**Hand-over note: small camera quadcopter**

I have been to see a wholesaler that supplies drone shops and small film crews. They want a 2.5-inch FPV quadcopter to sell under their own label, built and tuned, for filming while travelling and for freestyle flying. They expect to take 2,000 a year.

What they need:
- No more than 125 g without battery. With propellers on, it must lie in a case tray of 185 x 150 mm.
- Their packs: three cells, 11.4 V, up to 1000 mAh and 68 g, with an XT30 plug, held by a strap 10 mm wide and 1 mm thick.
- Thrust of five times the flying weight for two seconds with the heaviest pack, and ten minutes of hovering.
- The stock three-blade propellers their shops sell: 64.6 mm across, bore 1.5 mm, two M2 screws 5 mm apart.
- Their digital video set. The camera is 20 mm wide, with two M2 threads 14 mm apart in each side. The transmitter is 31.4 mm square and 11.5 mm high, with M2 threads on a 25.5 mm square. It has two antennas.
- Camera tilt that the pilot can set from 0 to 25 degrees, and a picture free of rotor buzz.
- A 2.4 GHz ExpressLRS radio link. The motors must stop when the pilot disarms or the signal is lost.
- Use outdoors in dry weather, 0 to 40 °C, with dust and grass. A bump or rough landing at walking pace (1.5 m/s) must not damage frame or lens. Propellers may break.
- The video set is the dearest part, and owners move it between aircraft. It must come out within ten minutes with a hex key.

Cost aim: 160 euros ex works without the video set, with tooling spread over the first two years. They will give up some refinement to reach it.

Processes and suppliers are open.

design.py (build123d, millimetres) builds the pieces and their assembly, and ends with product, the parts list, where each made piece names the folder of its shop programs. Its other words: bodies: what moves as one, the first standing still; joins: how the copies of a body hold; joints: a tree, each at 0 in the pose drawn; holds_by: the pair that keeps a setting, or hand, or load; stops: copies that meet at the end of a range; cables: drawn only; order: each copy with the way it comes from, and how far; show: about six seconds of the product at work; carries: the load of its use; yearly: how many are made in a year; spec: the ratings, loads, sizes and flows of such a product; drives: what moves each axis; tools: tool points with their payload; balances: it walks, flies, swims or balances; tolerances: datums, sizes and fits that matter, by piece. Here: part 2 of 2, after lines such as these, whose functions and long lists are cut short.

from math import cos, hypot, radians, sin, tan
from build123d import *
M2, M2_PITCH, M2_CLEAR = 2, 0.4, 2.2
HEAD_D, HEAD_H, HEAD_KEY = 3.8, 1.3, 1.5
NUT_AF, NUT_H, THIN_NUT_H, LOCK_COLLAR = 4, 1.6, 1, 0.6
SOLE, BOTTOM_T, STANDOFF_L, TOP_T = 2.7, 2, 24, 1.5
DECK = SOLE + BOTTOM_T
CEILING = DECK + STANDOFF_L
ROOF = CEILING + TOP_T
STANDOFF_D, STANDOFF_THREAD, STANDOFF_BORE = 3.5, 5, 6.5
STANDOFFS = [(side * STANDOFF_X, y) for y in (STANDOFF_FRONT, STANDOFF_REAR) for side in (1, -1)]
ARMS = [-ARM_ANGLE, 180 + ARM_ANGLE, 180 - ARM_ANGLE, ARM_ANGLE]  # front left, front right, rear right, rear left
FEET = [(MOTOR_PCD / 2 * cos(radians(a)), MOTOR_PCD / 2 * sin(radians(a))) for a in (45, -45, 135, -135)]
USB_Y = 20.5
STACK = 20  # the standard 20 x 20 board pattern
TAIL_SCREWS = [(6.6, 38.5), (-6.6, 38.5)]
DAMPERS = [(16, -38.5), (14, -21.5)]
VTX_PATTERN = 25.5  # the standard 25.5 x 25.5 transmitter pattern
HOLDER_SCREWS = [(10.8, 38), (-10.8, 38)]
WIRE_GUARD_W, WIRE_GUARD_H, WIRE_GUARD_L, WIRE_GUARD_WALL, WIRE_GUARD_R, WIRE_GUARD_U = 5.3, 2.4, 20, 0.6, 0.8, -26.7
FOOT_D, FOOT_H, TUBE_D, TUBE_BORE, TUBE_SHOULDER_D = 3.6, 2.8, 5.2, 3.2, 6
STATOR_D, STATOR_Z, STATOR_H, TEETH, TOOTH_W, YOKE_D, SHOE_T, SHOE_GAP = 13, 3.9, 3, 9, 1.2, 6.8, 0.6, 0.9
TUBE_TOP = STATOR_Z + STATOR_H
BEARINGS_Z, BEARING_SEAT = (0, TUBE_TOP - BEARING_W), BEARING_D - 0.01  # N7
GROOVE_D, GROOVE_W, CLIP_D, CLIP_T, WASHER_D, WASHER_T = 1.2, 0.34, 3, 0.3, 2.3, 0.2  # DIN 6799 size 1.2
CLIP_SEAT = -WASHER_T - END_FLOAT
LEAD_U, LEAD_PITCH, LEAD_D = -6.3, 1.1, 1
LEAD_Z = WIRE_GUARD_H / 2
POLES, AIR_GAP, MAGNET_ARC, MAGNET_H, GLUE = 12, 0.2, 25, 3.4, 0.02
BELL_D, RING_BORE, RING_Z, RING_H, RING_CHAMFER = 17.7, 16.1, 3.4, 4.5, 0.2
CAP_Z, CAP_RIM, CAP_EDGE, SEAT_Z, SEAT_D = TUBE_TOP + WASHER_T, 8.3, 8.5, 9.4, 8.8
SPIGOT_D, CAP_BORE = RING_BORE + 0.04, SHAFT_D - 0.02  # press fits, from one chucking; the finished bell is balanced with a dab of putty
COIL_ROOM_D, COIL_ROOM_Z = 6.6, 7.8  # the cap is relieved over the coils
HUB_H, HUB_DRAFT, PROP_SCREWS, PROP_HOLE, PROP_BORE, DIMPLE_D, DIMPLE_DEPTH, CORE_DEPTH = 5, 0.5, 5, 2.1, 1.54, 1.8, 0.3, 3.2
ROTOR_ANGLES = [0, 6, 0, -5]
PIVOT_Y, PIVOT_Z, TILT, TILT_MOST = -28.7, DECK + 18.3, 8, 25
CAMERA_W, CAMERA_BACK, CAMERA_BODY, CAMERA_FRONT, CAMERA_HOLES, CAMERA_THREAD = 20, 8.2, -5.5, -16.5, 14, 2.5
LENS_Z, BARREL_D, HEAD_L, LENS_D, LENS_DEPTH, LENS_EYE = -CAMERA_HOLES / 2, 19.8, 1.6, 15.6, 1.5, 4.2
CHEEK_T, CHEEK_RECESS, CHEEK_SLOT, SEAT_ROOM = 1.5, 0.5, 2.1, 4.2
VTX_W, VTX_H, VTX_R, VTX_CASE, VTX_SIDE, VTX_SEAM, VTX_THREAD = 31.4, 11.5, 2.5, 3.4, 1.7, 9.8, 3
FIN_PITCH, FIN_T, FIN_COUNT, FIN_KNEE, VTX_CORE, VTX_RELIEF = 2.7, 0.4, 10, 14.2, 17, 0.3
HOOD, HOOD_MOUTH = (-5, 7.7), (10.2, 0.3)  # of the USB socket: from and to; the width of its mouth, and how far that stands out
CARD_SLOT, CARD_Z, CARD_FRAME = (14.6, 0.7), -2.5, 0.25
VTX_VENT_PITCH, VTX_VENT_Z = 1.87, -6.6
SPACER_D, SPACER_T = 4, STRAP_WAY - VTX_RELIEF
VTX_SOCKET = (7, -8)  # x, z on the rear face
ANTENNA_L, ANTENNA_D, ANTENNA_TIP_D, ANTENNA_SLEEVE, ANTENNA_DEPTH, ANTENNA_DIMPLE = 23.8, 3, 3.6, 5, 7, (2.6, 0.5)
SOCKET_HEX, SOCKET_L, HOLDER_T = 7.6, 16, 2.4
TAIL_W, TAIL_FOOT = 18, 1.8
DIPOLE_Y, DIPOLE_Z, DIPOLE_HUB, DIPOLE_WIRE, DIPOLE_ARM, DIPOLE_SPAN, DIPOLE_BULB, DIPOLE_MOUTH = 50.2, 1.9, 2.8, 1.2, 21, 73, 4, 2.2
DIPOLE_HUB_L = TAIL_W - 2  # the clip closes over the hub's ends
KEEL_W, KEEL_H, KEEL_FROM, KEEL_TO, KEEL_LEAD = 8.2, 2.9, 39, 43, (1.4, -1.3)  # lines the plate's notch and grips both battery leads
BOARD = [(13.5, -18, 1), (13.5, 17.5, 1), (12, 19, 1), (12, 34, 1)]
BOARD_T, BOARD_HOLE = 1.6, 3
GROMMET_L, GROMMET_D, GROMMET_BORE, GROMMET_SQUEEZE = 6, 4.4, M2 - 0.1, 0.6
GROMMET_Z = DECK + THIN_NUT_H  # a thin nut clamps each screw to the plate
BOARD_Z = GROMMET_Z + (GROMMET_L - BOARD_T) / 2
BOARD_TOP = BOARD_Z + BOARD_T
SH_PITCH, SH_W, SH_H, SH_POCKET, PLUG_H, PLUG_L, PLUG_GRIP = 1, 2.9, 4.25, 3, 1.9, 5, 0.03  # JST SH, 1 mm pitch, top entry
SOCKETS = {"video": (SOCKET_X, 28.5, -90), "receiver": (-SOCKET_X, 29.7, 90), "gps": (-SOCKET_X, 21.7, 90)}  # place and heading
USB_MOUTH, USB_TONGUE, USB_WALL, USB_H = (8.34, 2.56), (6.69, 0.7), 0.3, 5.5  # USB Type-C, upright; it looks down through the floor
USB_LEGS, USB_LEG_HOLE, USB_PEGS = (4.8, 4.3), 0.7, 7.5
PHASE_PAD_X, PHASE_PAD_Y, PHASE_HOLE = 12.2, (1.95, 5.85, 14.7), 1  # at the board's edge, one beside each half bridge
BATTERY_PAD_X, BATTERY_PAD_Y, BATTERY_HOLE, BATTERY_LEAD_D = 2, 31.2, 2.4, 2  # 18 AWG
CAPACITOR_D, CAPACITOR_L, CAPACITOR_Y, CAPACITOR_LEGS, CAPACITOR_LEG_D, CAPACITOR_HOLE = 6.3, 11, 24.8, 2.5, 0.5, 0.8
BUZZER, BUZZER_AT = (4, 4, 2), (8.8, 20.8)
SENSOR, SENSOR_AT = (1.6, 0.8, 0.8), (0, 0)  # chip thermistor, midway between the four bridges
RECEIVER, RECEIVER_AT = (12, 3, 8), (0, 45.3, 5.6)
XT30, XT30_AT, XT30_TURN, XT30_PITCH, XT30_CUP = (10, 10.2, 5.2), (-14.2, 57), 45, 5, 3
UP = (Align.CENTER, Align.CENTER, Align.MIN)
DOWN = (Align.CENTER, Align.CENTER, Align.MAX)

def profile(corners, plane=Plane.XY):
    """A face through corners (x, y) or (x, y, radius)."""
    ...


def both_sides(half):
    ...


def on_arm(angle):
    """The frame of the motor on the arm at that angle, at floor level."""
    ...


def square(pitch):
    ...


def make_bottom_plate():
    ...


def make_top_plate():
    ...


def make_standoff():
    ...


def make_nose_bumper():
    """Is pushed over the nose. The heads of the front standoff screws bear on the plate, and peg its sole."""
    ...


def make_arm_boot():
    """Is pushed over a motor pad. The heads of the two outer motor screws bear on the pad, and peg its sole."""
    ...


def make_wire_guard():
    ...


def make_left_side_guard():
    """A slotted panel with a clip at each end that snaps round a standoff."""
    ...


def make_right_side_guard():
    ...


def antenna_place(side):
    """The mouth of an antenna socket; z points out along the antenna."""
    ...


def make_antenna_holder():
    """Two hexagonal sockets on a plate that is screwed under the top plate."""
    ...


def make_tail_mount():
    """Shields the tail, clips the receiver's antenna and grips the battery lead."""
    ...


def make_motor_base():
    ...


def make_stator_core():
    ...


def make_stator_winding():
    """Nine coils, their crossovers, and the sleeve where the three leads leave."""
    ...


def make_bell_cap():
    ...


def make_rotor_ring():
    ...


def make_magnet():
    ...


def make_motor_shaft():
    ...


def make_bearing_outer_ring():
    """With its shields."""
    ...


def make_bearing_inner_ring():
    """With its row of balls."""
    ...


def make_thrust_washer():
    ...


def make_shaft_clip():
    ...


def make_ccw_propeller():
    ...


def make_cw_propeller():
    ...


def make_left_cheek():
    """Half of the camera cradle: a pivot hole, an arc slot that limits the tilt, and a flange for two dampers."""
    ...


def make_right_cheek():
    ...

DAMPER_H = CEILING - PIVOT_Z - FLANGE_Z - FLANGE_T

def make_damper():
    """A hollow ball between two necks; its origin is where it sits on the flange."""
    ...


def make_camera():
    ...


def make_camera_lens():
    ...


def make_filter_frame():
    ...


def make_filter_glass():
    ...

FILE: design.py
# ================================================================ video link, receiver and supply
def make_transmitter():
    half = VTX_W / 2
    with BuildPart() as vtx:
        with BuildSketch(Plane.XY.offset(-VTX_H)):
            RectangleRounded(VTX_W, VTX_W, VTX_R)
        extrude(amount=VTX_H - VTX_CASE)
        chamfer(vtx.edges().group_by(Axis.Z)[0], 1)
        with BuildSketch(Plane.XY.offset(-VTX_SEAM)):
            RectangleRounded(VTX_W + 1, VTX_W + 1, VTX_R)
            RectangleRounded(VTX_W - 0.4, VTX_W - 0.4, VTX_R, mode=Mode.SUBTRACT)
        extrude(amount=0.2, mode=Mode.SUBTRACT)
        with Locations((0, 0, -VTX_CASE)):
            Box(VTX_CORE, VTX_CORE + 5, VTX_CASE - VTX_RELIEF, align=UP)
            with Locations(*square(VTX_PATTERN)):
                Cylinder(SPACER_D / 2, VTX_CASE, align=UP)
            with Locations((half - 0.2, 0)):
                Box(0.4, FIN_PITCH * (FIN_COUNT - 2) - 1, VTX_CASE - VTX_SIDE, align=UP)  # wall with the card slot
        with Locations((-half, HOOD[0], -VTX_RELIEF)):
            Box(half - VTX_CORE / 2, HOOD[1] - HOOD[0], VTX_CASE, align=(Align.MIN, Align.MIN, Align.MAX))
            Box(HOOD_MOUTH[1], HOOD_MOUTH[0], VTX_CASE + 1, align=(Align.MAX, Align.MIN, Align.MAX))
        fin = [(half - 0.3, -VTX_CASE), (half - 0.3, -VTX_SIDE), (FIN_KNEE, -VTX_RELIEF - 0.1)]
        for k in range(FIN_COUNT):
            place = (k - (FIN_COUNT - 1) / 2) * FIN_PITCH
            extrude(profile(both_sides(fin), Plane.XZ.offset(place)), FIN_T / 2, both=True)
            if abs(place) < VTX_CORE / 2:
                extrude(profile(both_sides(fin), Plane.YZ.offset(place)), FIN_T / 2, both=True)
        with Locations(*square(VTX_PATTERN)):
            Cylinder(M2 / 2, VTX_THREAD, align=DOWN, mode=Mode.SUBTRACT)
        for side, vents in ((1, (*range(9), 12.6, 13.6)), (-1, (0, 1, 2, 3, 12.6, 13.6))):
            with BuildSketch(Plane.YZ.offset(side * half)):
                with Locations(*[((k - 7) * VTX_VENT_PITCH, VTX_VENT_Z) for k in vents]):
                    SlotOverall(3.7, 1.1, rotation=90)
            extrude(amount=-side, mode=Mode.SUBTRACT)
        with BuildSketch(Plane.YZ.offset(half)):
            with Locations((0, CARD_Z)):
                SlotOverall(*[size + 2 * CARD_FRAME for size in CARD_SLOT])
                SlotOverall(*CARD_SLOT, mode=Mode.SUBTRACT)
            with Locations((3.8, -6.1)):
                Circle(0.55)  # status lamp
            with Locations((6.5, -6.1)):
                Rectangle(2.3, 1.6)  # bind button
                Rectangle(1.9, 1, mode=Mode.SUBTRACT)
        extrude(amount=-0.3, mode=Mode.SUBTRACT)
        with BuildSketch(Plane.YZ.offset(-half - HOOD_MOUTH[1])):
            with Locations((0, CARD_Z)):
                SlotOverall(*USB_MOUTH)
        extrude(amount=6, mode=Mode.SUBTRACT)
        with Locations((VTX_SOCKET[0], half, VTX_SOCKET[1])):
            Box(7 * SH_PITCH, 2 * SH_POCKET, PLUG_H, mode=Mode.SUBTRACT)
    return vtx.part


def make_spacer():
    with BuildPart() as spacer:
        Cylinder(SPACER_D / 2, SPACER_T, align=UP)
        Cylinder(M2_CLEAR / 2, SPACER_T, align=UP, mode=Mode.SUBTRACT)
    return spacer.part


def make_video_antenna():
    with BuildPart() as antenna:
        sleeve = ANTENNA_SLEEVE / 2
        revolve(profile([(0, -ANTENNA_DEPTH), (sleeve, -ANTENNA_DEPTH), (sleeve, 2, 2), (ANTENNA_D / 2, 4, 3), (ANTENNA_TIP_D / 2, ANTENNA_L, 0.4), (0, ANTENNA_L)], Plane.XZ))
        with Locations((0, 0, ANTENNA_L)):
            Hole(ANTENNA_DIMPLE[0] / 2, ANTENNA_DIMPLE[1])
    return antenna.part


def make_receiver_antenna():
    tip, wire = DIPOLE_SPAN / 2, DIPOLE_WIRE / 2
    half = [(tip, 0), (tip, DIPOLE_BULB / 2, 1.8), (DIPOLE_ARM + 2.5, DIPOLE_BULB / 2 - 0.35, 5), (DIPOLE_ARM, wire + 0.3, 0.3), (DIPOLE_ARM, wire),
            (DIPOLE_HUB_L / 2, wire), (DIPOLE_HUB_L / 2, DIPOLE_HUB / 2)]
    with BuildPart() as antenna:
        revolve(profile(both_sides(half)), Axis.X)
    return antenna.part


def make_control_board():
    with BuildPart() as board:
        extrude(profile(both_sides(BOARD)), BOARD_T)
        with BuildSketch():
            with Locations(*square(STACK)):
                Circle(BOARD_HOLE / 2)
            with Locations(*both_sides([(CAPACITOR_LEGS / 2, CAPACITOR_Y)])):
                Circle(CAPACITOR_HOLE / 2)
            with Locations(*both_sides([(BATTERY_PAD_X, BATTERY_PAD_Y)])):
                Circle(BATTERY_HOLE / 2)
            with Locations(*both_sides([(PHASE_PAD_X, end * y) for y in PHASE_PAD_Y for end in (1, -1)])):
                Circle(PHASE_HOLE / 2)
            with Locations((0, USB_Y)):
                with GridLocations(*USB_LEGS, 2, 2):
                    Circle(USB_LEG_HOLE / 2)
                with GridLocations(USB_PEGS, 0, 2, 1):
                    Circle(USB_LEG_HOLE / 2)
        extrude(amount=BOARD_T, mode=Mode.SUBTRACT)
    return board.part


def make_grommet():
    bore, outer, neck, groove = GROMMET_BORE / 2, GROMMET_D / 2, BOARD_HOLE / 2, (GROMMET_L - BOARD_T) / 2
    with BuildPart() as grommet:
        revolve(profile([(bore, 0), (outer, 0, 0.5), (outer, groove), (neck, groove), (neck, groove + BOARD_T), (outer, groove + BOARD_T), (outer, GROMMET_L, 0.5), (bore, GROMMET_L)], Plane.XZ))
    return grommet.part


def make_socket(ways):
    """Top-entry socket, standing on the board."""
    with BuildPart() as socket:
        Box((ways + 2) * SH_PITCH, SH_W, SH_H, align=UP)
        with Locations((0, 0, SH_H)):
            Box((ways + 1) * SH_PITCH, PLUG_H, SH_POCKET, align=DOWN, mode=Mode.SUBTRACT)
    return socket.part


def make_usb_socket():
    """Hangs under the board on four legs."""
    with BuildPart() as socket:
        with BuildSketch():
            SlotOverall(*[size + 2 * USB_WALL for size in USB_MOUTH])
        extrude(amount=-USB_H)
        with BuildSketch(Plane.XY.offset(-USB_H)):
            SlotOverall(*USB_MOUTH)
            Rectangle(*USB_TONGUE, mode=Mode.SUBTRACT)
        extrude(amount=USB_H - 0.5, mode=Mode.SUBTRACT)
        with GridLocations(USB_LEGS[0], 0, 2, 1):
            Box(USB_LEG_HOLE, USB_LEGS[1] + USB_LEG_HOLE, USB_WALL, align=DOWN)
        with GridLocations(*USB_LEGS, 2, 2):
            Cylinder(USB_LEG_HOLE / 2 - 0.1, 1, align=UP)
    return socket.part


def make_plug(ways):
    with BuildPart() as plug:
        with Locations((0, PLUG_L / 2 - SH_POCKET)):
            Box((ways + 1) * SH_PITCH + PLUG_GRIP, PLUG_L, PLUG_H)
        with Locations((0, PLUG_L - SH_POCKET - 0.4)):
            Box((ways + 2) * SH_PITCH, 0.8, PLUG_H)
    return plug.part


def make_capacitor():
    with BuildPart() as capacitor:
        Cylinder(CAPACITOR_D / 2, CAPACITOR_L, align=UP)
        fillet(capacitor.edges().filter_by(GeomType.CIRCLE), 0.5)
        with GridLocations(CAPACITOR_LEGS, 0, 2, 1):
            Cylinder(CAPACITOR_LEG_D / 2, BOARD_T + 0.5, align=DOWN)
    return capacitor.part


def make_buzzer():
    with BuildPart() as buzzer:
        Box(*BUZZER, align=UP)
        chamfer(buzzer.edges().filter_by(Axis.Z), 0.5)
        with Locations((0, 0, BUZZER[2])):
            Cylinder(0.4, 0.6, align=DOWN, mode=Mode.SUBTRACT)
    return buzzer.part


def make_temperature_sensor():
    with BuildPart() as sensor:
        Box(*SENSOR, align=UP)
    return sensor.part


def make_receiver():
    with BuildPart() as receiver:
        Box(*RECEIVER, align=UP)
        fillet(receiver.edges().filter_by(Axis.X), 0.8)
    return receiver.part


def make_battery_plug():
    """XT30 with its two pins in a keyed shroud: plus at its square side (+y), minus at its rounded one. The solder cups point to +x."""
    length, width, height = XT30
    shroud = lambda wall: [(-width / 2 + wall, wall, 1.7 - wall), (width / 2 - wall, wall, 0.3), (width / 2 - wall, height - wall, 0.3), (-width / 2 + wall, height - wall, 1.7 - wall)]
    with BuildPart() as plug:
        extrude(profile(shroud(0), Plane.YZ), -length)
        extrude(profile(shroud(0.6), Plane.YZ.offset(-length)), 6, mode=Mode.SUBTRACT)
        with Locations(*[Pos(XT30_CUP, side * XT30_PITCH / 2, height / 2) * Rot(0, -90, 0) for side in (1, -1)]):
            Cylinder(1, XT30_CUP + length - 1, align=UP)
    return plug.part


def make_screw(length):
    with BuildPart() as screw:
        Cylinder(HEAD_D / 2, HEAD_H, align=UP)
        fillet(screw.edges().group_by(Axis.Z)[-1], 0.2)
        Cylinder(M2 / 2, length, align=DOWN)
        chamfer(screw.edges().group_by(Axis.Z)[0], 0.2)
        with BuildSketch(Plane.XY.offset(HEAD_H)):
            RegularPolygon(HEAD_KEY / 2, 6, major_radius=False)
        extrude(amount=-1, mode=Mode.SUBTRACT)
    return screw.part


def make_nut(height, collar=0):
    with BuildPart() as nut:
        with BuildSketch():
            RegularPolygon(NUT_AF / 2, 6, major_radius=False)
        extrude(amount=height)
        if collar:
            with Locations((0, 0, height)):
                Cone(NUT_AF / 2 - 0.1, NUT_AF / 2 - 0.4, collar, align=UP)
        Cylinder(M2 / 2, height + collar, align=UP, mode=Mode.SUBTRACT)
    return nut.part


# ================================================================ places
MOTORS = [on_arm(angle) * Pos(0, 0, DECK) for angle in ARMS]
ROTORS = [Pos(motor.position) * Rot(0, 0, angle) for motor, angle in zip(MOTORS, ROTOR_ANGLES)]
PIVOT = Pos(0, PIVOT_Y, PIVOT_Z)
CAMERA = PIVOT * Rot(-TILT, 0, 0)
FLIP = Rot(180, 0, 0)
ANTENNAS = [Pos(0, 0, CEILING) * antenna_place(side) for side in (1, -1)]
DIPOLE = Pos(0, DIPOLE_Y, DECK + DIPOLE_Z)
SOCKET_AT = {name: Pos(x, y, BOARD_TOP) * Rot(0, 0, angle) for name, (x, y, angle) in SOCKETS.items()}
PLUG_AT = {name: socket * Pos(0, 0, SH_H) * Rot(90, 0, 0) for name, socket in SOCKET_AT.items()}
VTX = Pos(0, 0, CEILING - SPACER_T)
VTX_PLUG = VTX * Pos(VTX_SOCKET[0], VTX_W / 2, VTX_SOCKET[1])
BATTERY_PLUG = Pos(*XT30_AT, XT30[2]) * Rot(0, 0, XT30_TURN) * FLIP

if __name__ == "__main__":
    standoff, boot, wire_guard, damper, grommet = make_standoff(), make_arm_boot(), make_wire_guard(), make_damper(), make_grommet()
    base, core, winding, cap, ring = make_motor_base(), make_stator_core(), make_stator_winding(), make_bell_cap(), make_rotor_ring()
    magnet, shaft, clip, washer = make_magnet(), make_motor_shaft(), make_shaft_clip(), make_thrust_washer()
    outer_ring, inner_ring = make_bearing_outer_ring(), make_bearing_inner_ring()
    ccw, cw, antenna, spacer = make_ccw_propeller(), make_cw_propeller(), make_video_antenna(), make_spacer()
    nut, thin_nut, lock_nut = make_nut(NUT_H), make_nut(THIN_NUT_H), make_nut(NUT_H, LOCK_COLLAR)
    socket_4, plug_6 = make_socket(4), make_plug(6)
    screw = {length: make_screw(length) for length in (3, 4, 5, 6, 7, 12)}
    assembly = Compound(children=[
        Location((0, 0, SOLE)) * make_bottom_plate(),  # Bottom plate-1
        Location((0, 0, CEILING)) * make_top_plate(),  # Top plate-1
        *[Location((x, y, DECK)) * standoff for x, y in STANDOFFS],  # Standoff
        Location() * make_nose_bumper(),  # Nose bumper-1
        *[on_arm(angle) * boot for angle in ARMS],  # Arm boot
        *[motor * Pos(WIRE_GUARD_U, 0, WIRE_GUARD_H / 2) * wire_guard for motor in MOTORS],  # Wire guard
        Location((0, 0, DECK)) * make_left_side_guard(),  # Left side guard-1
        Location((0, 0, DECK)) * make_right_side_guard(),  # Right side guard-1
        Location((0, 0, CEILING)) * make_antenna_holder(),  # Antenna holder-1
        Location((0, 0, DECK)) * make_tail_mount(),  # Tail mount-1
        *[motor * base for motor in MOTORS],  # Motor base
        *[motor * core for motor in MOTORS],  # Stator core
        *[motor * winding for motor in MOTORS],  # Stator winding
        *[motor * Pos(0, 0, z) * outer_ring for motor in MOTORS for z in BEARINGS_Z],  # Bearing outer ring
        *[rotor * Pos(0, 0, z) * inner_ring for rotor in ROTORS for z in BEARINGS_Z],  # Bearing inner ring
        *[rotor * cap for rotor in ROTORS],  # Bell cap
        *[rotor * Pos(0, 0, RING_Z) * ring for rotor in ROTORS],  # Rotor ring
        *[rotor * Rot(0, 0, k * 360 / POLES) * Pos(0, 0, CAP_Z - MAGNET_H) * magnet for rotor in ROTORS for k in range(POLES)],  # Magnet
        *[rotor * shaft for rotor in ROTORS],  # Motor shaft
        *[rotor * Pos(0, 0, z) * washer for rotor in ROTORS for z in (CLIP_SEAT, TUBE_TOP)],  # Thrust washer
        *[rotor * Pos(0, 0, CLIP_SEAT - CLIP_T) * clip for rotor in ROTORS],  # Shaft clip
        *[rotor * Pos(0, 0, SEAT_Z) * ccw for rotor in ROTORS[0::2]],  # CCW propeller
        *[rotor * Pos(0, 0, SEAT_Z) * cw for rotor in ROTORS[1::2]],  # CW propeller
        PIVOT * make_left_cheek(),  # Left cheek-1
        PIVOT * make_right_cheek(),  # Right cheek-1
        *[Location((x, y, CEILING - DAMPER_H)) * damper for x, y in both_sides(DAMPERS)],  # Damper
        CAMERA * make_camera(),  # Camera-1
        CAMERA * Pos(0, CAMERA_FRONT + LENS_DEPTH, LENS_Z) * make_camera_lens(),  # Camera lens-1
        CAMERA * make_filter_frame(),  # Filter frame-1
        CAMERA * make_filter_glass(),  # Filter glass-1
        VTX * make_transmitter(),  # Video transmitter-1
        *[VTX * Pos(x, y) * spacer for x, y in square(VTX_PATTERN)],  # Spacer
        *[place * antenna for place in ANTENNAS],  # Video antenna
        DIPOLE * make_receiver_antenna(),  # Receiver antenna-1
        Location((0, 0, BOARD_Z)) * make_control_board(),  # Control board-1
        *[Location((x, y, GROMMET_Z)) * grommet for x, y in square(STACK)],  # Grommet
        SOCKET_AT["video"] * make_socket(6),  # Video socket-1
        *[SOCKET_AT[name] * socket_4 for name in ("receiver", "gps")],  # Port socket
        Location((0, USB_Y, BOARD_Z)) * make_usb_socket(),  # USB socket-1
        *[place * plug_6 for place in (PLUG_AT["video"], VTX_PLUG)],  # Video plug
        PLUG_AT["receiver"] * make_plug(4),  # Receiver plug-1
        Location((0, CAPACITOR_Y, BOARD_TOP)) * make_capacitor(),  # Capacitor-1
        Location((*BUZZER_AT, BOARD_TOP)) * make_buzzer(),  # Buzzer-1
        Location((*SENSOR_AT, BOARD_TOP)) * make_temperature_sensor(),  # Temperature sensor-1
        Location((0, 0, DECK)) * Pos(RECEIVER_AT) * make_receiver(),  # Receiver-1
        BATTERY_PLUG * make_battery_plug(),  # Battery plug-1
        *[motor * Pos(u, v, -BOTTOM_T) * FLIP * screw[4] for motor in MOTORS for u, v in FEET],  # Motor screw
        *[rotor * Pos(0, side * PROP_SCREWS / 2, SEAT_Z + HUB_H) * screw[7] for rotor in ROTORS for side in (1, -1)],  # Propeller screw
        *[Pos(x, y, SOLE) * FLIP * screw[6] for x, y in STANDOFFS + TAIL_SCREWS],  # Bottom screw
        *[Pos(x, y, ROOF) * screw[5] for x, y in STANDOFFS],  # Top screw
        *[Pos(x, y, ROOF) * screw[6] for x, y in HOLDER_SCREWS],  # Holder screw
        *[Pos(x, y, ROOF) * screw[5] for x, y in square(VTX_PATTERN)],  # Transmitter screw
        *[CAMERA * Pos(side * (CAMERA_W / 2 + CHEEK_T - CHEEK_RECESS), 0, z) * Rot(0, side * 90, 0) * screw[3] for side in (1, -1) for z in (0, -CAMERA_HOLES)],  # Camera screw
        *[Pos(x, y, SOLE) * FLIP * screw[12] for x, y in square(STACK)],  # Board screw
        *[Pos(x, y, DECK) * thin_nut for x, y in square(STACK)],  # Thin nut
        *[Pos(x, y, GROMMET_Z + GROMMET_L - GROMMET_SQUEEZE) * lock_nut for x, y in square(STACK)],  # Board nut
        *[Pos(x, y, DECK + TAIL_FOOT) * nut for x, y in TAIL_SCREWS],  # Nut
        *[Pos(x, y, CEILING - HOLDER_T - NUT_H) * nut for x, y in HOLDER_SCREWS],  # Nut
    ])


# ================================================================ product
def made(folder, material, finish):
    return {"folder": folder, "material": material, "finish": finish}


def bought(name, material, finish, grams, **more):
    return {"bought": name, "material": material, "finish": finish, "grams": grams, **more}


def thread(start, end, male=False):
    return {"male": male, "d": M2, "pitch": M2_PITCH, "from": list(start), "to": list(end)}


# The screws' thread lock is a dry nylon patch, fused on by their maker (DIN 267-28). They go in dry: liquid lock would crack the polycarbonate propellers
def cap_screw(length):
    return bought(f"DIN 7984 M2x{length} low-head socket cap screw with nylon thread lock", "steel", "dark grey nickel", round(0.1 + 0.02 * length, 2), threads=[thread((0, 0, 0), (0, 0, -length), True)])


def copies(piece, *numbers):
    return [f"{piece}-{n}" for n in numbers]


def share(piece, k, each):
    """The copies of a piece that belong to motor k."""
    return copies(piece, *range(k * each + 1, (k + 1) * each + 1))


def vector(place, x=0, y=0, z=0):
    return [round(v, 3) for v in (place * Pos(x, y, z)).position]


def way(place, x=0, y=0, z=0):
    return [round(v, 4) for v in (place * Pos(x, y, z)).position - place.position]


CARBON = "phenolic laminate"
STATOR = "wound stator for brushless outrunner motor 1303, 6000 KV, 12 A, 9 teeth"
STOCK_PROPELLER = "balanced three-blade propeller 2520 (2.5 x 2.0 inch), T-mount, bore 1.5"
BEARING = "ball bearing 681XZZ, 1.5 x 4 x 2"
FPV_CAMERA = "FPV camera, 4K, 20 mm wide (O4 Air Unit Pro)"
ND_FILTER = "clip-on ND8 filter for a 20 mm camera"
CORNERS = ["front left", "front right", "rear right", "rear left"]
PROPELLERS = ["CCW propeller-1", "CW propeller-1", "CCW propeller-2", "CW propeller-2"]

ABOVE, BELOW, LEFT, RIGHT, BEHIND, AHEAD = [0, 0, 1], [0, 0, -1], [1, 0, 0], [-1, 0, 0], [0, 1, 0], [0, -1, 0]

PIECES = {
    "Bottom plate": made("bottom_plate", "FR4", "#2c2c2e plastic"),
    "Top plate": made("top_plate", CARBON, "#2c2c2e plastic"),
    "Standoff": {**made("standoff", "aluminium 7075-T6", "black anodised"),
                 "threads": [thread((0, 0, 0), (0, 0, STANDOFF_THREAD)), thread((0, 0, STANDOFF_L), (0, 0, STANDOFF_L - STANDOFF_THREAD))]},
    "Nose bumper": made("nose_bumper", "TPU", "#323234 plastic"),
    "Arm boot": made("arm_boot", "TPU", "#262628 plastic"),
    "Wire guard": made("wire_guard", "PC", "clear"),
    "Left side guard": made("left_side_guard", "PC", "#414144 plastic"),
    "Right side guard": made("right_side_guard", "PC", "#414144 plastic"),
    "Antenna holder": made("antenna_holder", "TPU", "#323234 plastic"),
    "Tail mount": made("tail_mount", "TPU", "#262628 plastic"),
    "Motor base": {**made("motor_base", "aluminium 7075-T6", "#5a22a0 anodised"), "threads": [thread((u, v, 0), (u, v, FOOT_H)) for u, v in FEET]},
    "Stator core": bought(STATOR, "electrical steel", "#6fae84 paint", 1.4),
    "Stator winding": bought(STATOR, "copper", "copper", 0.9),
    "Bearing outer ring": bought(BEARING, "bearing steel", "steel", 0.08),
    "Bearing inner ring": bought(BEARING, "bearing steel", "steel", 0.05),
    "Bell cap": {**made("bell_cap", "aluminium 7075-T6", "#5a22a0 anodised"), "threads": [thread((0, y, SEAT_Z), (0, y, CAP_Z)) for y in (PROP_SCREWS / 2, -PROP_SCREWS / 2)]},
    "Rotor ring": made("rotor_ring", "free-cutting steel 11SMnPb30", "gold"),
    "Magnet": bought("arc magnet N52SH, 3.2 x 3.4 x 1.3, for a 1303 motor", "neodymium", "nickel", 0.11),
    "Motor shaft": bought("hardened and ground motor shaft 1.5 x 14.5 with clip groove", "stainless steel 420", "steel", 0.19),
    "Thrust washer": bought("brass shim washer 1.5 x 2.3 x 0.2, from a set of 0.1 to 0.3 in steps of 0.05", "brass", "brass", 0.004),
    "Shaft clip": bought("E-clip DIN 6799 size 1.2", "spring steel", "blackened steel", 0.01),
    "CCW propeller": bought(f"{STOCK_PROPELLER}, anticlockwise", "PC", "#38383c clear plastic", 1),
    "CW propeller": bought(f"{STOCK_PROPELLER}, clockwise", "PC", "#38383c clear plastic", 1),
    "Left cheek": made("left_cheek", "aluminium 6061-T6", "gold anodised"),
    "Right cheek": made("right_cheek", "aluminium 6061-T6", "gold anodised"),
    "Damper": made("damper", "silicone", "black rubber"),
    "Camera": bought(FPV_CAMERA, "aluminium", "#333335 paint", 16,
                     threads=[thread((side * CAMERA_W / 2, 0, z), (side * (CAMERA_W / 2 - CAMERA_THREAD), 0, z)) for side in (1, -1) for z in (0, -CAMERA_HOLES)]),
    "Camera lens": bought(FPV_CAMERA, "glass", "#35523c glass", 0.04),
    "Filter frame": bought(ND_FILTER, "PC", "#2c2c2e plastic", 0.4),
    "Filter glass": bought(ND_FILTER, "glass", "#1c2a1e glass", 0.5),
    "Video transmitter": bought("digital video transmitter 5.8 GHz, 7.4 to 26.4 V, 10 W (O4 Air Unit Pro)", "aluminium", "#29292b paint", 16,
                                threads=[thread((x, y, 0), (x, y, -VTX_THREAD)) for x, y in square(VTX_PATTERN)]),
    "Spacer": bought("round nylon spacer M2 x 1.2, bore 2.2, outside 4", "PA6", "black plastic", 0.01),
    "Video antenna": bought("sleeved brass antenna 5.8 GHz with U.FL lead", "brass", "#222224 plastic", 1.1),
    "Receiver antenna": bought("T dipole antenna 2.4 GHz with U.FL lead", "copper", "black plastic", 1),
    "Control board": made("control_board", "FR4", "black"),
    "Grommet": made("grommet", "silicone", "black rubber"),
    "Video socket": bought("JST SH socket, 6 ways, top entry", "PA6", "white plastic", 0.15),
    "Port socket": bought("JST SH socket, 4 ways, top entry", "PA6", "white plastic", 0.1),
    "USB socket": bought("USB Type-C socket, upright, 5.5 high", "stainless steel 304", "steel", 0.4),
    "Video plug": bought("JST SH plug, 6 ways", "PA6", "white plastic", 0.08),
    "Receiver plug": bought("JST SH plug, 4 ways", "PA6", "white plastic", 0.06),
    "Capacitor": bought("low-ESR electrolytic capacitor 220 uF 25 V, 6.3 x 11", "aluminium", "#1c1c30 plastic", 0.6),
    "Buzzer": bought("surface-mount magnetic buzzer 5 V, 4 x 4 x 2", "PA6", "black plastic", 0.1),
    "Temperature sensor": bought("glass-coated NTC chip thermistor 10 kilohm, 1.6 x 0.8", "glass", "black plastic", 0.005),
    "Receiver": bought("ExpressLRS receiver 2.4 GHz, 5 V, sleeved", "FR4", "black plastic", 0.6),
    "Battery plug": bought("XT30 battery plug, 30 A, for a 3S pack of 11.4 V", "PA6", "black plastic", 0.9),
    "Motor screw": cap_screw(4), "Propeller screw": cap_screw(7), "Bottom screw": cap_screw(6), "Top screw": cap_screw(5),
    "Holder screw": cap_screw(6), "Transmitter screw": cap_screw(5), "Camera screw": cap_screw(3), "Board screw": cap_screw(12),
    "Thin nut": {"bought": "ISO4035 M2", "finish": "blackened steel"},
    "Board nut": {"bought": "ISO10511 M2", "finish": "blackened steel"},
    "Nut": {"bought": "ISO4032 M2", "finish": "blackened steel"},
}


def rotor_copies(k):
    return [*copies("Bell cap", k + 1), *copies("Rotor ring", k + 1), *copies("Motor shaft", k + 1), *share("Thrust washer", k, 2), *copies("Shaft clip", k + 1),
            *share("Magnet", k, POLES), *share("Bearing inner ring", k, 2), *share("Propeller screw", k, 2), PROPELLERS[k]]


def motor_joins(k):
    n = k + 1
    return [[f"Stator core-{n}", f"Motor base-{n}", "glue"], [f"Motor shaft-{n}", f"Bell cap-{n}", "press"], [f"Rotor ring-{n}", f"Bell cap-{n}", "press"],
            [f"Shaft clip-{n}", f"Motor shaft-{n}", "snap"], [f"Wire guard-{n}", "Bottom plate-1", "glue"],
            *[[outer, f"Motor base-{n}", "press"] for outer in share("Bearing outer ring", k, 2)],
            *[[magnet, f"Rotor ring-{n}", "glue"] for magnet in share("Magnet", k, POLES)]]


def put(names, side, travel=12):
    return {"put": names if isinstance(names, list) else [names], "from": side, "travel": travel}


def motor_steps(k):
    n = k + 1
    lower, upper = zip(share("Bearing outer ring", k, 2), share("Bearing inner ring", k, 2))
    return [{"group": f"bell {n}", "steps": [{"put": [f"Bell cap-{n}"]}, put(f"Motor shaft-{n}", BELOW), put(f"Rotor ring-{n}", BELOW), put(share("Magnet", k, POLES), BELOW),
                                             put(f"Thrust washer-{2 * n}", BELOW)]},
            {"group": f"motor {n}", "steps": [{"put": [f"Motor base-{n}"]}, put(list(lower), BELOW), put(list(upper), ABOVE), put([f"Stator core-{n}", f"Stator winding-{n}"], ABOVE),
                                              put(f"@bell {n}", ABOVE), put(f"Thrust washer-{2 * n - 1}", BELOW), put(f"Shaft clip-{n}", way(ROTORS[k], -1), 8)]},
            put(f"Arm boot-{n}", way(MOTORS[k], 1), 14), put(f"@motor {n}", ABOVE), put(share("Motor screw", k, 4), BELOW)]


def under_antennas(length, left, right):
    """Two screws that are set in from the sides, below the antenna sockets; the key reaches them from straight above."""
    return [{"put": [screw], "path": [[0, 0, length + 0.1], [side * 10, 0, 0]]} for screw, side in ((left, 1), (right, -1))]


ORDER = [
    {"put": ["Bottom plate-1"]},
    *[step for k in range(4) for step in motor_steps(k)],
    put("Nose bumper-1", AHEAD, 16), put(copies("Standoff", 1, 2, 3, 4), ABOVE), put("Tail mount-1", ABOVE),
    put(copies("Bottom screw", *range(1, 7)), BELOW), put(copies("Nut", 1, 2), ABOVE), put("Receiver antenna-1", BEHIND), put("Receiver-1", AHEAD, 6),
    put(copies("Board screw", 1, 2, 3, 4), BELOW, 14), put(copies("Thin nut", 1, 2, 3, 4), ABOVE),
    {"group": "board", "steps": [{"put": ["Control board-1"]}, put(["Video socket-1", *copies("Port socket", 1, 2), "Buzzer-1", "Temperature sensor-1", "Capacitor-1"], ABOVE), put("USB socket-1", BELOW),
                                 put(copies("Grommet", 1, 2, 3, 4), ABOVE)]},
    put("@board", ABOVE, 30), put(copies("Board nut", 1, 2, 3, 4), ABOVE),
    # With the side guards still off, the motor leads are pushed up into the holes along the board's edges and soldered from above; so is the battery lead, after the keel
    put("Battery plug-1", BEHIND), put("Receiver plug-1", ABOVE, 4),
    {"group": "cradle", "steps": [{"put": ["Camera-1", "Camera lens-1"]}, put("Left cheek-1", LEFT), put("Right cheek-1", RIGHT), put(copies("Camera screw", 1, 2), LEFT), put(copies("Camera screw", 3, 4), RIGHT)]},
    {"group": "video module", "steps": [
        {"put": ["Top plate-1"]}, put(copies("Damper", 1, 2, 3, 4), BELOW), put("@cradle", BELOW), put("Antenna holder-1", BEHIND, 20), *under_antennas(6, *copies("Holder screw", 1, 2)),
        put(copies("Nut", 3, 4), BELOW), *[put(f"Video antenna-{k + 1}", way(place, z=1)) for k, place in enumerate(ANTENNAS)],
        put(copies("Spacer", 1, 2, 3, 4), BELOW), put("Video transmitter-1", BELOW, 25), put(copies("Transmitter screw", 1, 2, 3, 4), ABOVE), put("Video plug-2", BEHIND, 6)]},
    put("@video module", ABOVE, 30), put("Video plug-1", ABOVE, 4), put(copies("Top screw", 1, 2), ABOVE), *under_antennas(5, *copies("Top screw", 3, 4)),
    put("Left side guard-1", LEFT, 8), put("Right side guard-1", RIGHT, 8),
    *[put(f"Wire guard-{k + 1}", way(motor, 1), 6) for k, motor in enumerate(MOTORS)],  # threaded on the leads with the motors, they now slide in and are stuck down
    put(["Filter frame-1", "Filter glass-1"], way(CAMERA, y=-1)),
    put(PROPELLERS, ABOVE), put(copies("Propeller screw", *range(1, 9)), ABOVE),
]


def cable(diameter, colour, *points):
    """Points are (place, heading), with the body in front where it isn't the frame."""
    return {"d": diameter, "finish": f"{colour} rubber", "through": [["frame", *map(list, p)] if len(p) == 2 else [p[0], *map(list, p[1:])] for p in points]}


# Where each lead of a motor passes the side guard's arch, bends up under the board and enters its hole: (x, y, height over the bottom plate) and heading
LEAD_WAYS = [[((15.4, 8.6, 0.7), (-0.7, -0.7, -0.1)), ((13.2, 4.6, 0.8), (-0.3, -0.9, 0.2)), (-0.15, -0.4, 0.9)],
             [((15.4, 10.4, 0.6), (-0.75, -0.6, 0)), (-0.2, -0.5, 0.85)],
             [((15.9, 13.4, 0.7), (-1, 0, 0)), (-0.4, 0.3, 0.85)]]


def motor_leads(motor):
    sx, sy = (1 if v > 0 else -1 for v in vector(motor)[:2])
    flip = lambda x, y, z, base=0: (sx * x, sy * y, base + z)
    return [cable(LEAD_D, "black", *[(vector(motor, u, sx * sy * k * LEAD_PITCH, LEAD_Z), way(motor, -1)) for u in (LEAD_U, WIRE_GUARD_U + WIRE_GUARD_L / 2, WIRE_GUARD_U - WIRE_GUARD_L / 2)],
                  *[(flip(*at, DECK), flip(*heading)) for at, heading in bends], (flip(PHASE_PAD_X, pad_y, BOARD_Z), flip(*rise)))
            for k, pad_y, (*bends, rise) in zip((-1, 0, 1), PHASE_PAD_Y, LEAD_WAYS)]


# Each battery lead's slack loop: (y, z) where it begins, and its crown. The red lead passes under the black one
SLACK = {"red": ((53.3, 1.1), (-4.9, 59.6, 1.5)), "black": ((56.4, 3.4), (-8.3, 63, 3.5))}


def battery_lead(colour, side):
    """From its hole in the board down into the plate's notch, through the keel, and out under the antenna's clip in a slack loop to the plug.
    The slack lets the plug turn up behind the tail, between the propellers' discs, to meet the lead of a pack on the top plate."""
    start, crown = SLACK[colour]
    x, z = side * KEEL_LEAD[0], DECK + KEEL_LEAD[1]
    return cable(BATTERY_LEAD_D, colour, ((side * BATTERY_PAD_X, BATTERY_PAD_Y, BOARD_Z), (0, 0.5, -0.85)), ((x, KEEL_FROM, z), BEHIND), ((x, KEEL_TO, z), BEHIND),
                 ((x, *start), BEHIND), (crown, RIGHT), (vector(BATTERY_PLUG, XT30_CUP, side * XT30_PITCH / 2, XT30[2] / 2), way(BATTERY_PLUG, -1)))


def video_wire(colour, pin):
    start, end = (vector(place, (pin - 2.5) * SH_PITCH, PLUG_L - SH_POCKET) for place in (PLUG_AT["video"], VTX_PLUG))
    return cable(0.7, colour, (start, ABOVE), (((start[0] + end[0]) / 2, start[1] - 4, end[2] + 1.6 - 0.3 * pin), AHEAD), (end, AHEAD))


def receiver_wire(colour, pin):
    start = vector(PLUG_AT["receiver"], (pin - 1.5) * SH_PITCH, PLUG_L - SH_POCKET)
    end = (-1.5 - pin * SH_PITCH, RECEIVER_AT[1] - RECEIVER[1] / 2, DECK + RECEIVER_AT[2] + RECEIVER[2] - 1.5)
    return cable(0.6, colour, (start, ABOVE), (((start[0] + end[0]) / 2, start[1] + 5, start[2] + 4), (0.5, 0.85, 0)), (end, BEHIND))


def antenna_coax(place, side):
    down = way(place, z=-1)
    return cable(1, "grey", (vector(place, z=-ANTENNA_DEPTH), down), (vector(place, z=1.5 - SOCKET_L), down), ((side * 0.6, 29, CEILING - 6.5), AHEAD), (vector(VTX, side * 2, VTX_W / 2, -5.5), AHEAD))


# Battery rail, 11.4 V (3S), 4 A in a hover: XT30 plug -> red and black leads -> board, with the capacitor across its pads and a 0.5 milliohm shunt in the return.
#   The flight processor reads the shunt and trims the throttle to the plug's 30 A; it lets 48 A pass for two seconds at most.
#   It also reads the temperature sensor, and trims the throttle towards hover before the transistors get too hot.
#   The rail feeds four three-phase bridges of 30 V, 35 A transistors (9.6 milliohm a loop, 1.4 W at a motor's 12 A peak), each with its own controller and gate drivers
#   -> three leads along each arm -> that motor's winding (sensorless, no brake or encoder; a controller cuts its bridge when the rotor stalls),
#   and the video transmitter, 1 A, by the six-wire harness (supply, ground, serial out and in, signal ground, S.Bus).
# 5 V rail, 1 A, from the board's step-down converter or from USB, each through a diode: buzzer, GPS socket, the 3.3 V regulator, and the receiver by its four-wire lead (5 V, ground, serial out and in).
#   A TVS array beside the USB socket clamps its two data lines and its supply.
# 3.3 V rail, 0.3 A, from that regulator: flight processor, motor controllers, gyro, log memory, temperature sensor and the shunt's amplifier.
# each antenna has a coaxial lead.
# There is no fuse and no stop button: the board watches the pack's voltage and sounds the buzzer when it is low;
#   the radio's arming switch or a lost signal drops the gate drivers' enable line, which stops the motors, and unplugging the XT30 isolates them.
CABLES = [
    *[lead for motor in MOTORS for lead in motor_leads(motor)],
    battery_lead("red", 1), battery_lead("black", -1),
    *[video_wire(colour, pin) for pin, colour in enumerate(("red", "black", "white", "grey", "brown", "yellow"))],
    *[receiver_wire(colour, pin) for pin, colour in enumerate(("red", "black", "white", "yellow"))],
    *[antenna_coax(place, side) for place, side in zip(ANTENNAS, (1, -1))],
    cable(0.8, "grey", (vector(DIPOLE, y=-DIPOLE_HUB / 2), AHEAD), (vector(DIPOLE, y=-4.5, z=0.2), (0, -1, 0.15)), ((0.8, 40.6, DECK + 6), ABOVE),
          ((2, RECEIVER_AT[1] - RECEIVER[1] / 2, DECK + RECEIVER_AT[2] + RECEIVER[2] / 2), BEHIND)),
    cable(0.9, "black", ("camera", vector(CAMERA, 0, 6, 3.6), way(CAMERA, y=1)), ((0, -17.8, CEILING - 9), BELOW), (vector(VTX, 0, -13.6, -VTX_H - 1.6), BEHIND),
          (vector(VTX, 0, -8, -VTX_H - 0.45), BEHIND)),
]

TORQUE_PER_AMP, RATED_AMPS, PEAK_AMPS, TOP_RPM = 0.0016, 6, 12, 50000
THRUST, BATTERY_KG = 2.7, 0.068  # newtons of one rotor at peak current, 44,000 rpm at a standstill; the largest pack, 3S 1000 mAh
product = {
    "name": "2.5-inch FPV quadcopter",
    "yearly": 2000,
    "pieces": PIECES,
    "bodies": {"frame": ["Bottom plate-1"], **{f"{corner} rotor": rotor_copies(k) for k, corner in enumerate(CORNERS)},
               "camera": ["Camera-1", "Camera lens-1", "Filter frame-1", "Filter glass-1", *copies("Camera screw", 1, 2, 3, 4)]},
    "joins": [*[join for k in range(4) for join in motor_joins(k)],
              *[[guard, standoff, "snap"] for guard, pair in (("Left side guard-1", (1, 3)), ("Right side guard-1", (2, 4))) for standoff in copies("Standoff", *pair)],
              *[[antenna, "Antenna holder-1", "press"] for antenna in copies("Video antenna", 1, 2)],
              *[[part, "Control board-1", "solder"] for part in ("Video socket-1", *copies("Port socket", 1, 2), "USB socket-1", "Capacitor-1", "Buzzer-1", "Temperature sensor-1")],
              *[[f"Grommet-{n}", other, how] for n in range(1, 5) for other, how in (("Control board-1", "snap"), (f"Board screw-{n}", "press"))],
              ["Video plug-1", "Video socket-1", "press"], ["Video plug-2", "Video transmitter-1", "press"], ["Receiver plug-1", "Port socket-1", "press"],
              ["Receiver-1", "Tail mount-1", "glue"],  # double-sided tape, as under the wire guards
              ["Receiver antenna-1", "Tail mount-1", "snap"], ["Filter frame-1", "Camera-1", "snap"]],
    "joints": [*[{"name": corner, "type": "hinge", "on": "frame", "moves": f"{corner} rotor", "at": vector(motor, z=STATOR_Z), "axis": ABOVE} for corner, motor in zip(CORNERS, MOTORS)],
               {"name": "camera tilt", "type": "hinge", "on": "frame", "moves": "camera", "at": vector(PIVOT), "axis": RIGHT, "range": [-TILT, TILT_MOST - TILT],
                "holds_by": ["Camera screw-2", "Left cheek-1"]}],
    "stops": [{"joint": "camera tilt", "at": end, "between": ["Camera screw-2", "Left cheek-1"]} for end in (-TILT, TILT_MOST - TILT)],
    "drives": [{"joint": corner, "by": [f"Stator core-{k + 1}", f"Rotor ring-{k + 1}"], "rated": RATED_AMPS * TORQUE_PER_AMP, "peak": PEAK_AMPS * TORQUE_PER_AMP, "speed": 6 * TOP_RPM}
               for k, corner in enumerate(CORNERS)],
    "tools": [{"on": "Top plate-1", "at": [0, 0, ROOF], "payload_kg": BATTERY_KG}],
    "carries": [{"on": ["Top plate-1"], "newtons": 4}],  # the battery at full thrust, 6 g
    "balances": True,
    # The bell's two press fits stay tight at both ends of these bands, hot and cold
    "tolerances": {"Bell cap": {"features": [{"at": [0, 0, CAP_RIM], "d": CAP_BORE, "size": "JS8"}, {"at": [0, 0, COIL_ROOM_Z], "d": SPIGOT_D, "size": "js8"}]},
                   "Rotor ring": {"features": [{"at": [0, 0, RING_H / 2], "d": RING_BORE, "size": "JS8"}]}},
    "cables": CABLES,
    "order": ORDER,
    "show": [{"move": {"camera tilt": TILT_MOST - TILT}, "seconds": 1},
             {"move": {corner: turn * 360 for corner, turn in zip(CORNERS, (1, -1, 1, -1))}, "seconds": 1.5},
             {"move": {corner: turn * 2520 for corner, turn in zip(CORNERS, (1, -1, 1, -1))}, "seconds": 3, "steady": True},
             {"move": {"camera tilt": 0}, "seconds": 1}],
    "spec": {"grams": 113.5, "volts": 11.4, "loads": [{"on": f"Bell cap-{k + 1}", "newtons": THRUST, "way": ABOVE, "at": vector(motor, z=SEAT_Z)} for k, motor in enumerate(MOTORS)]},
}
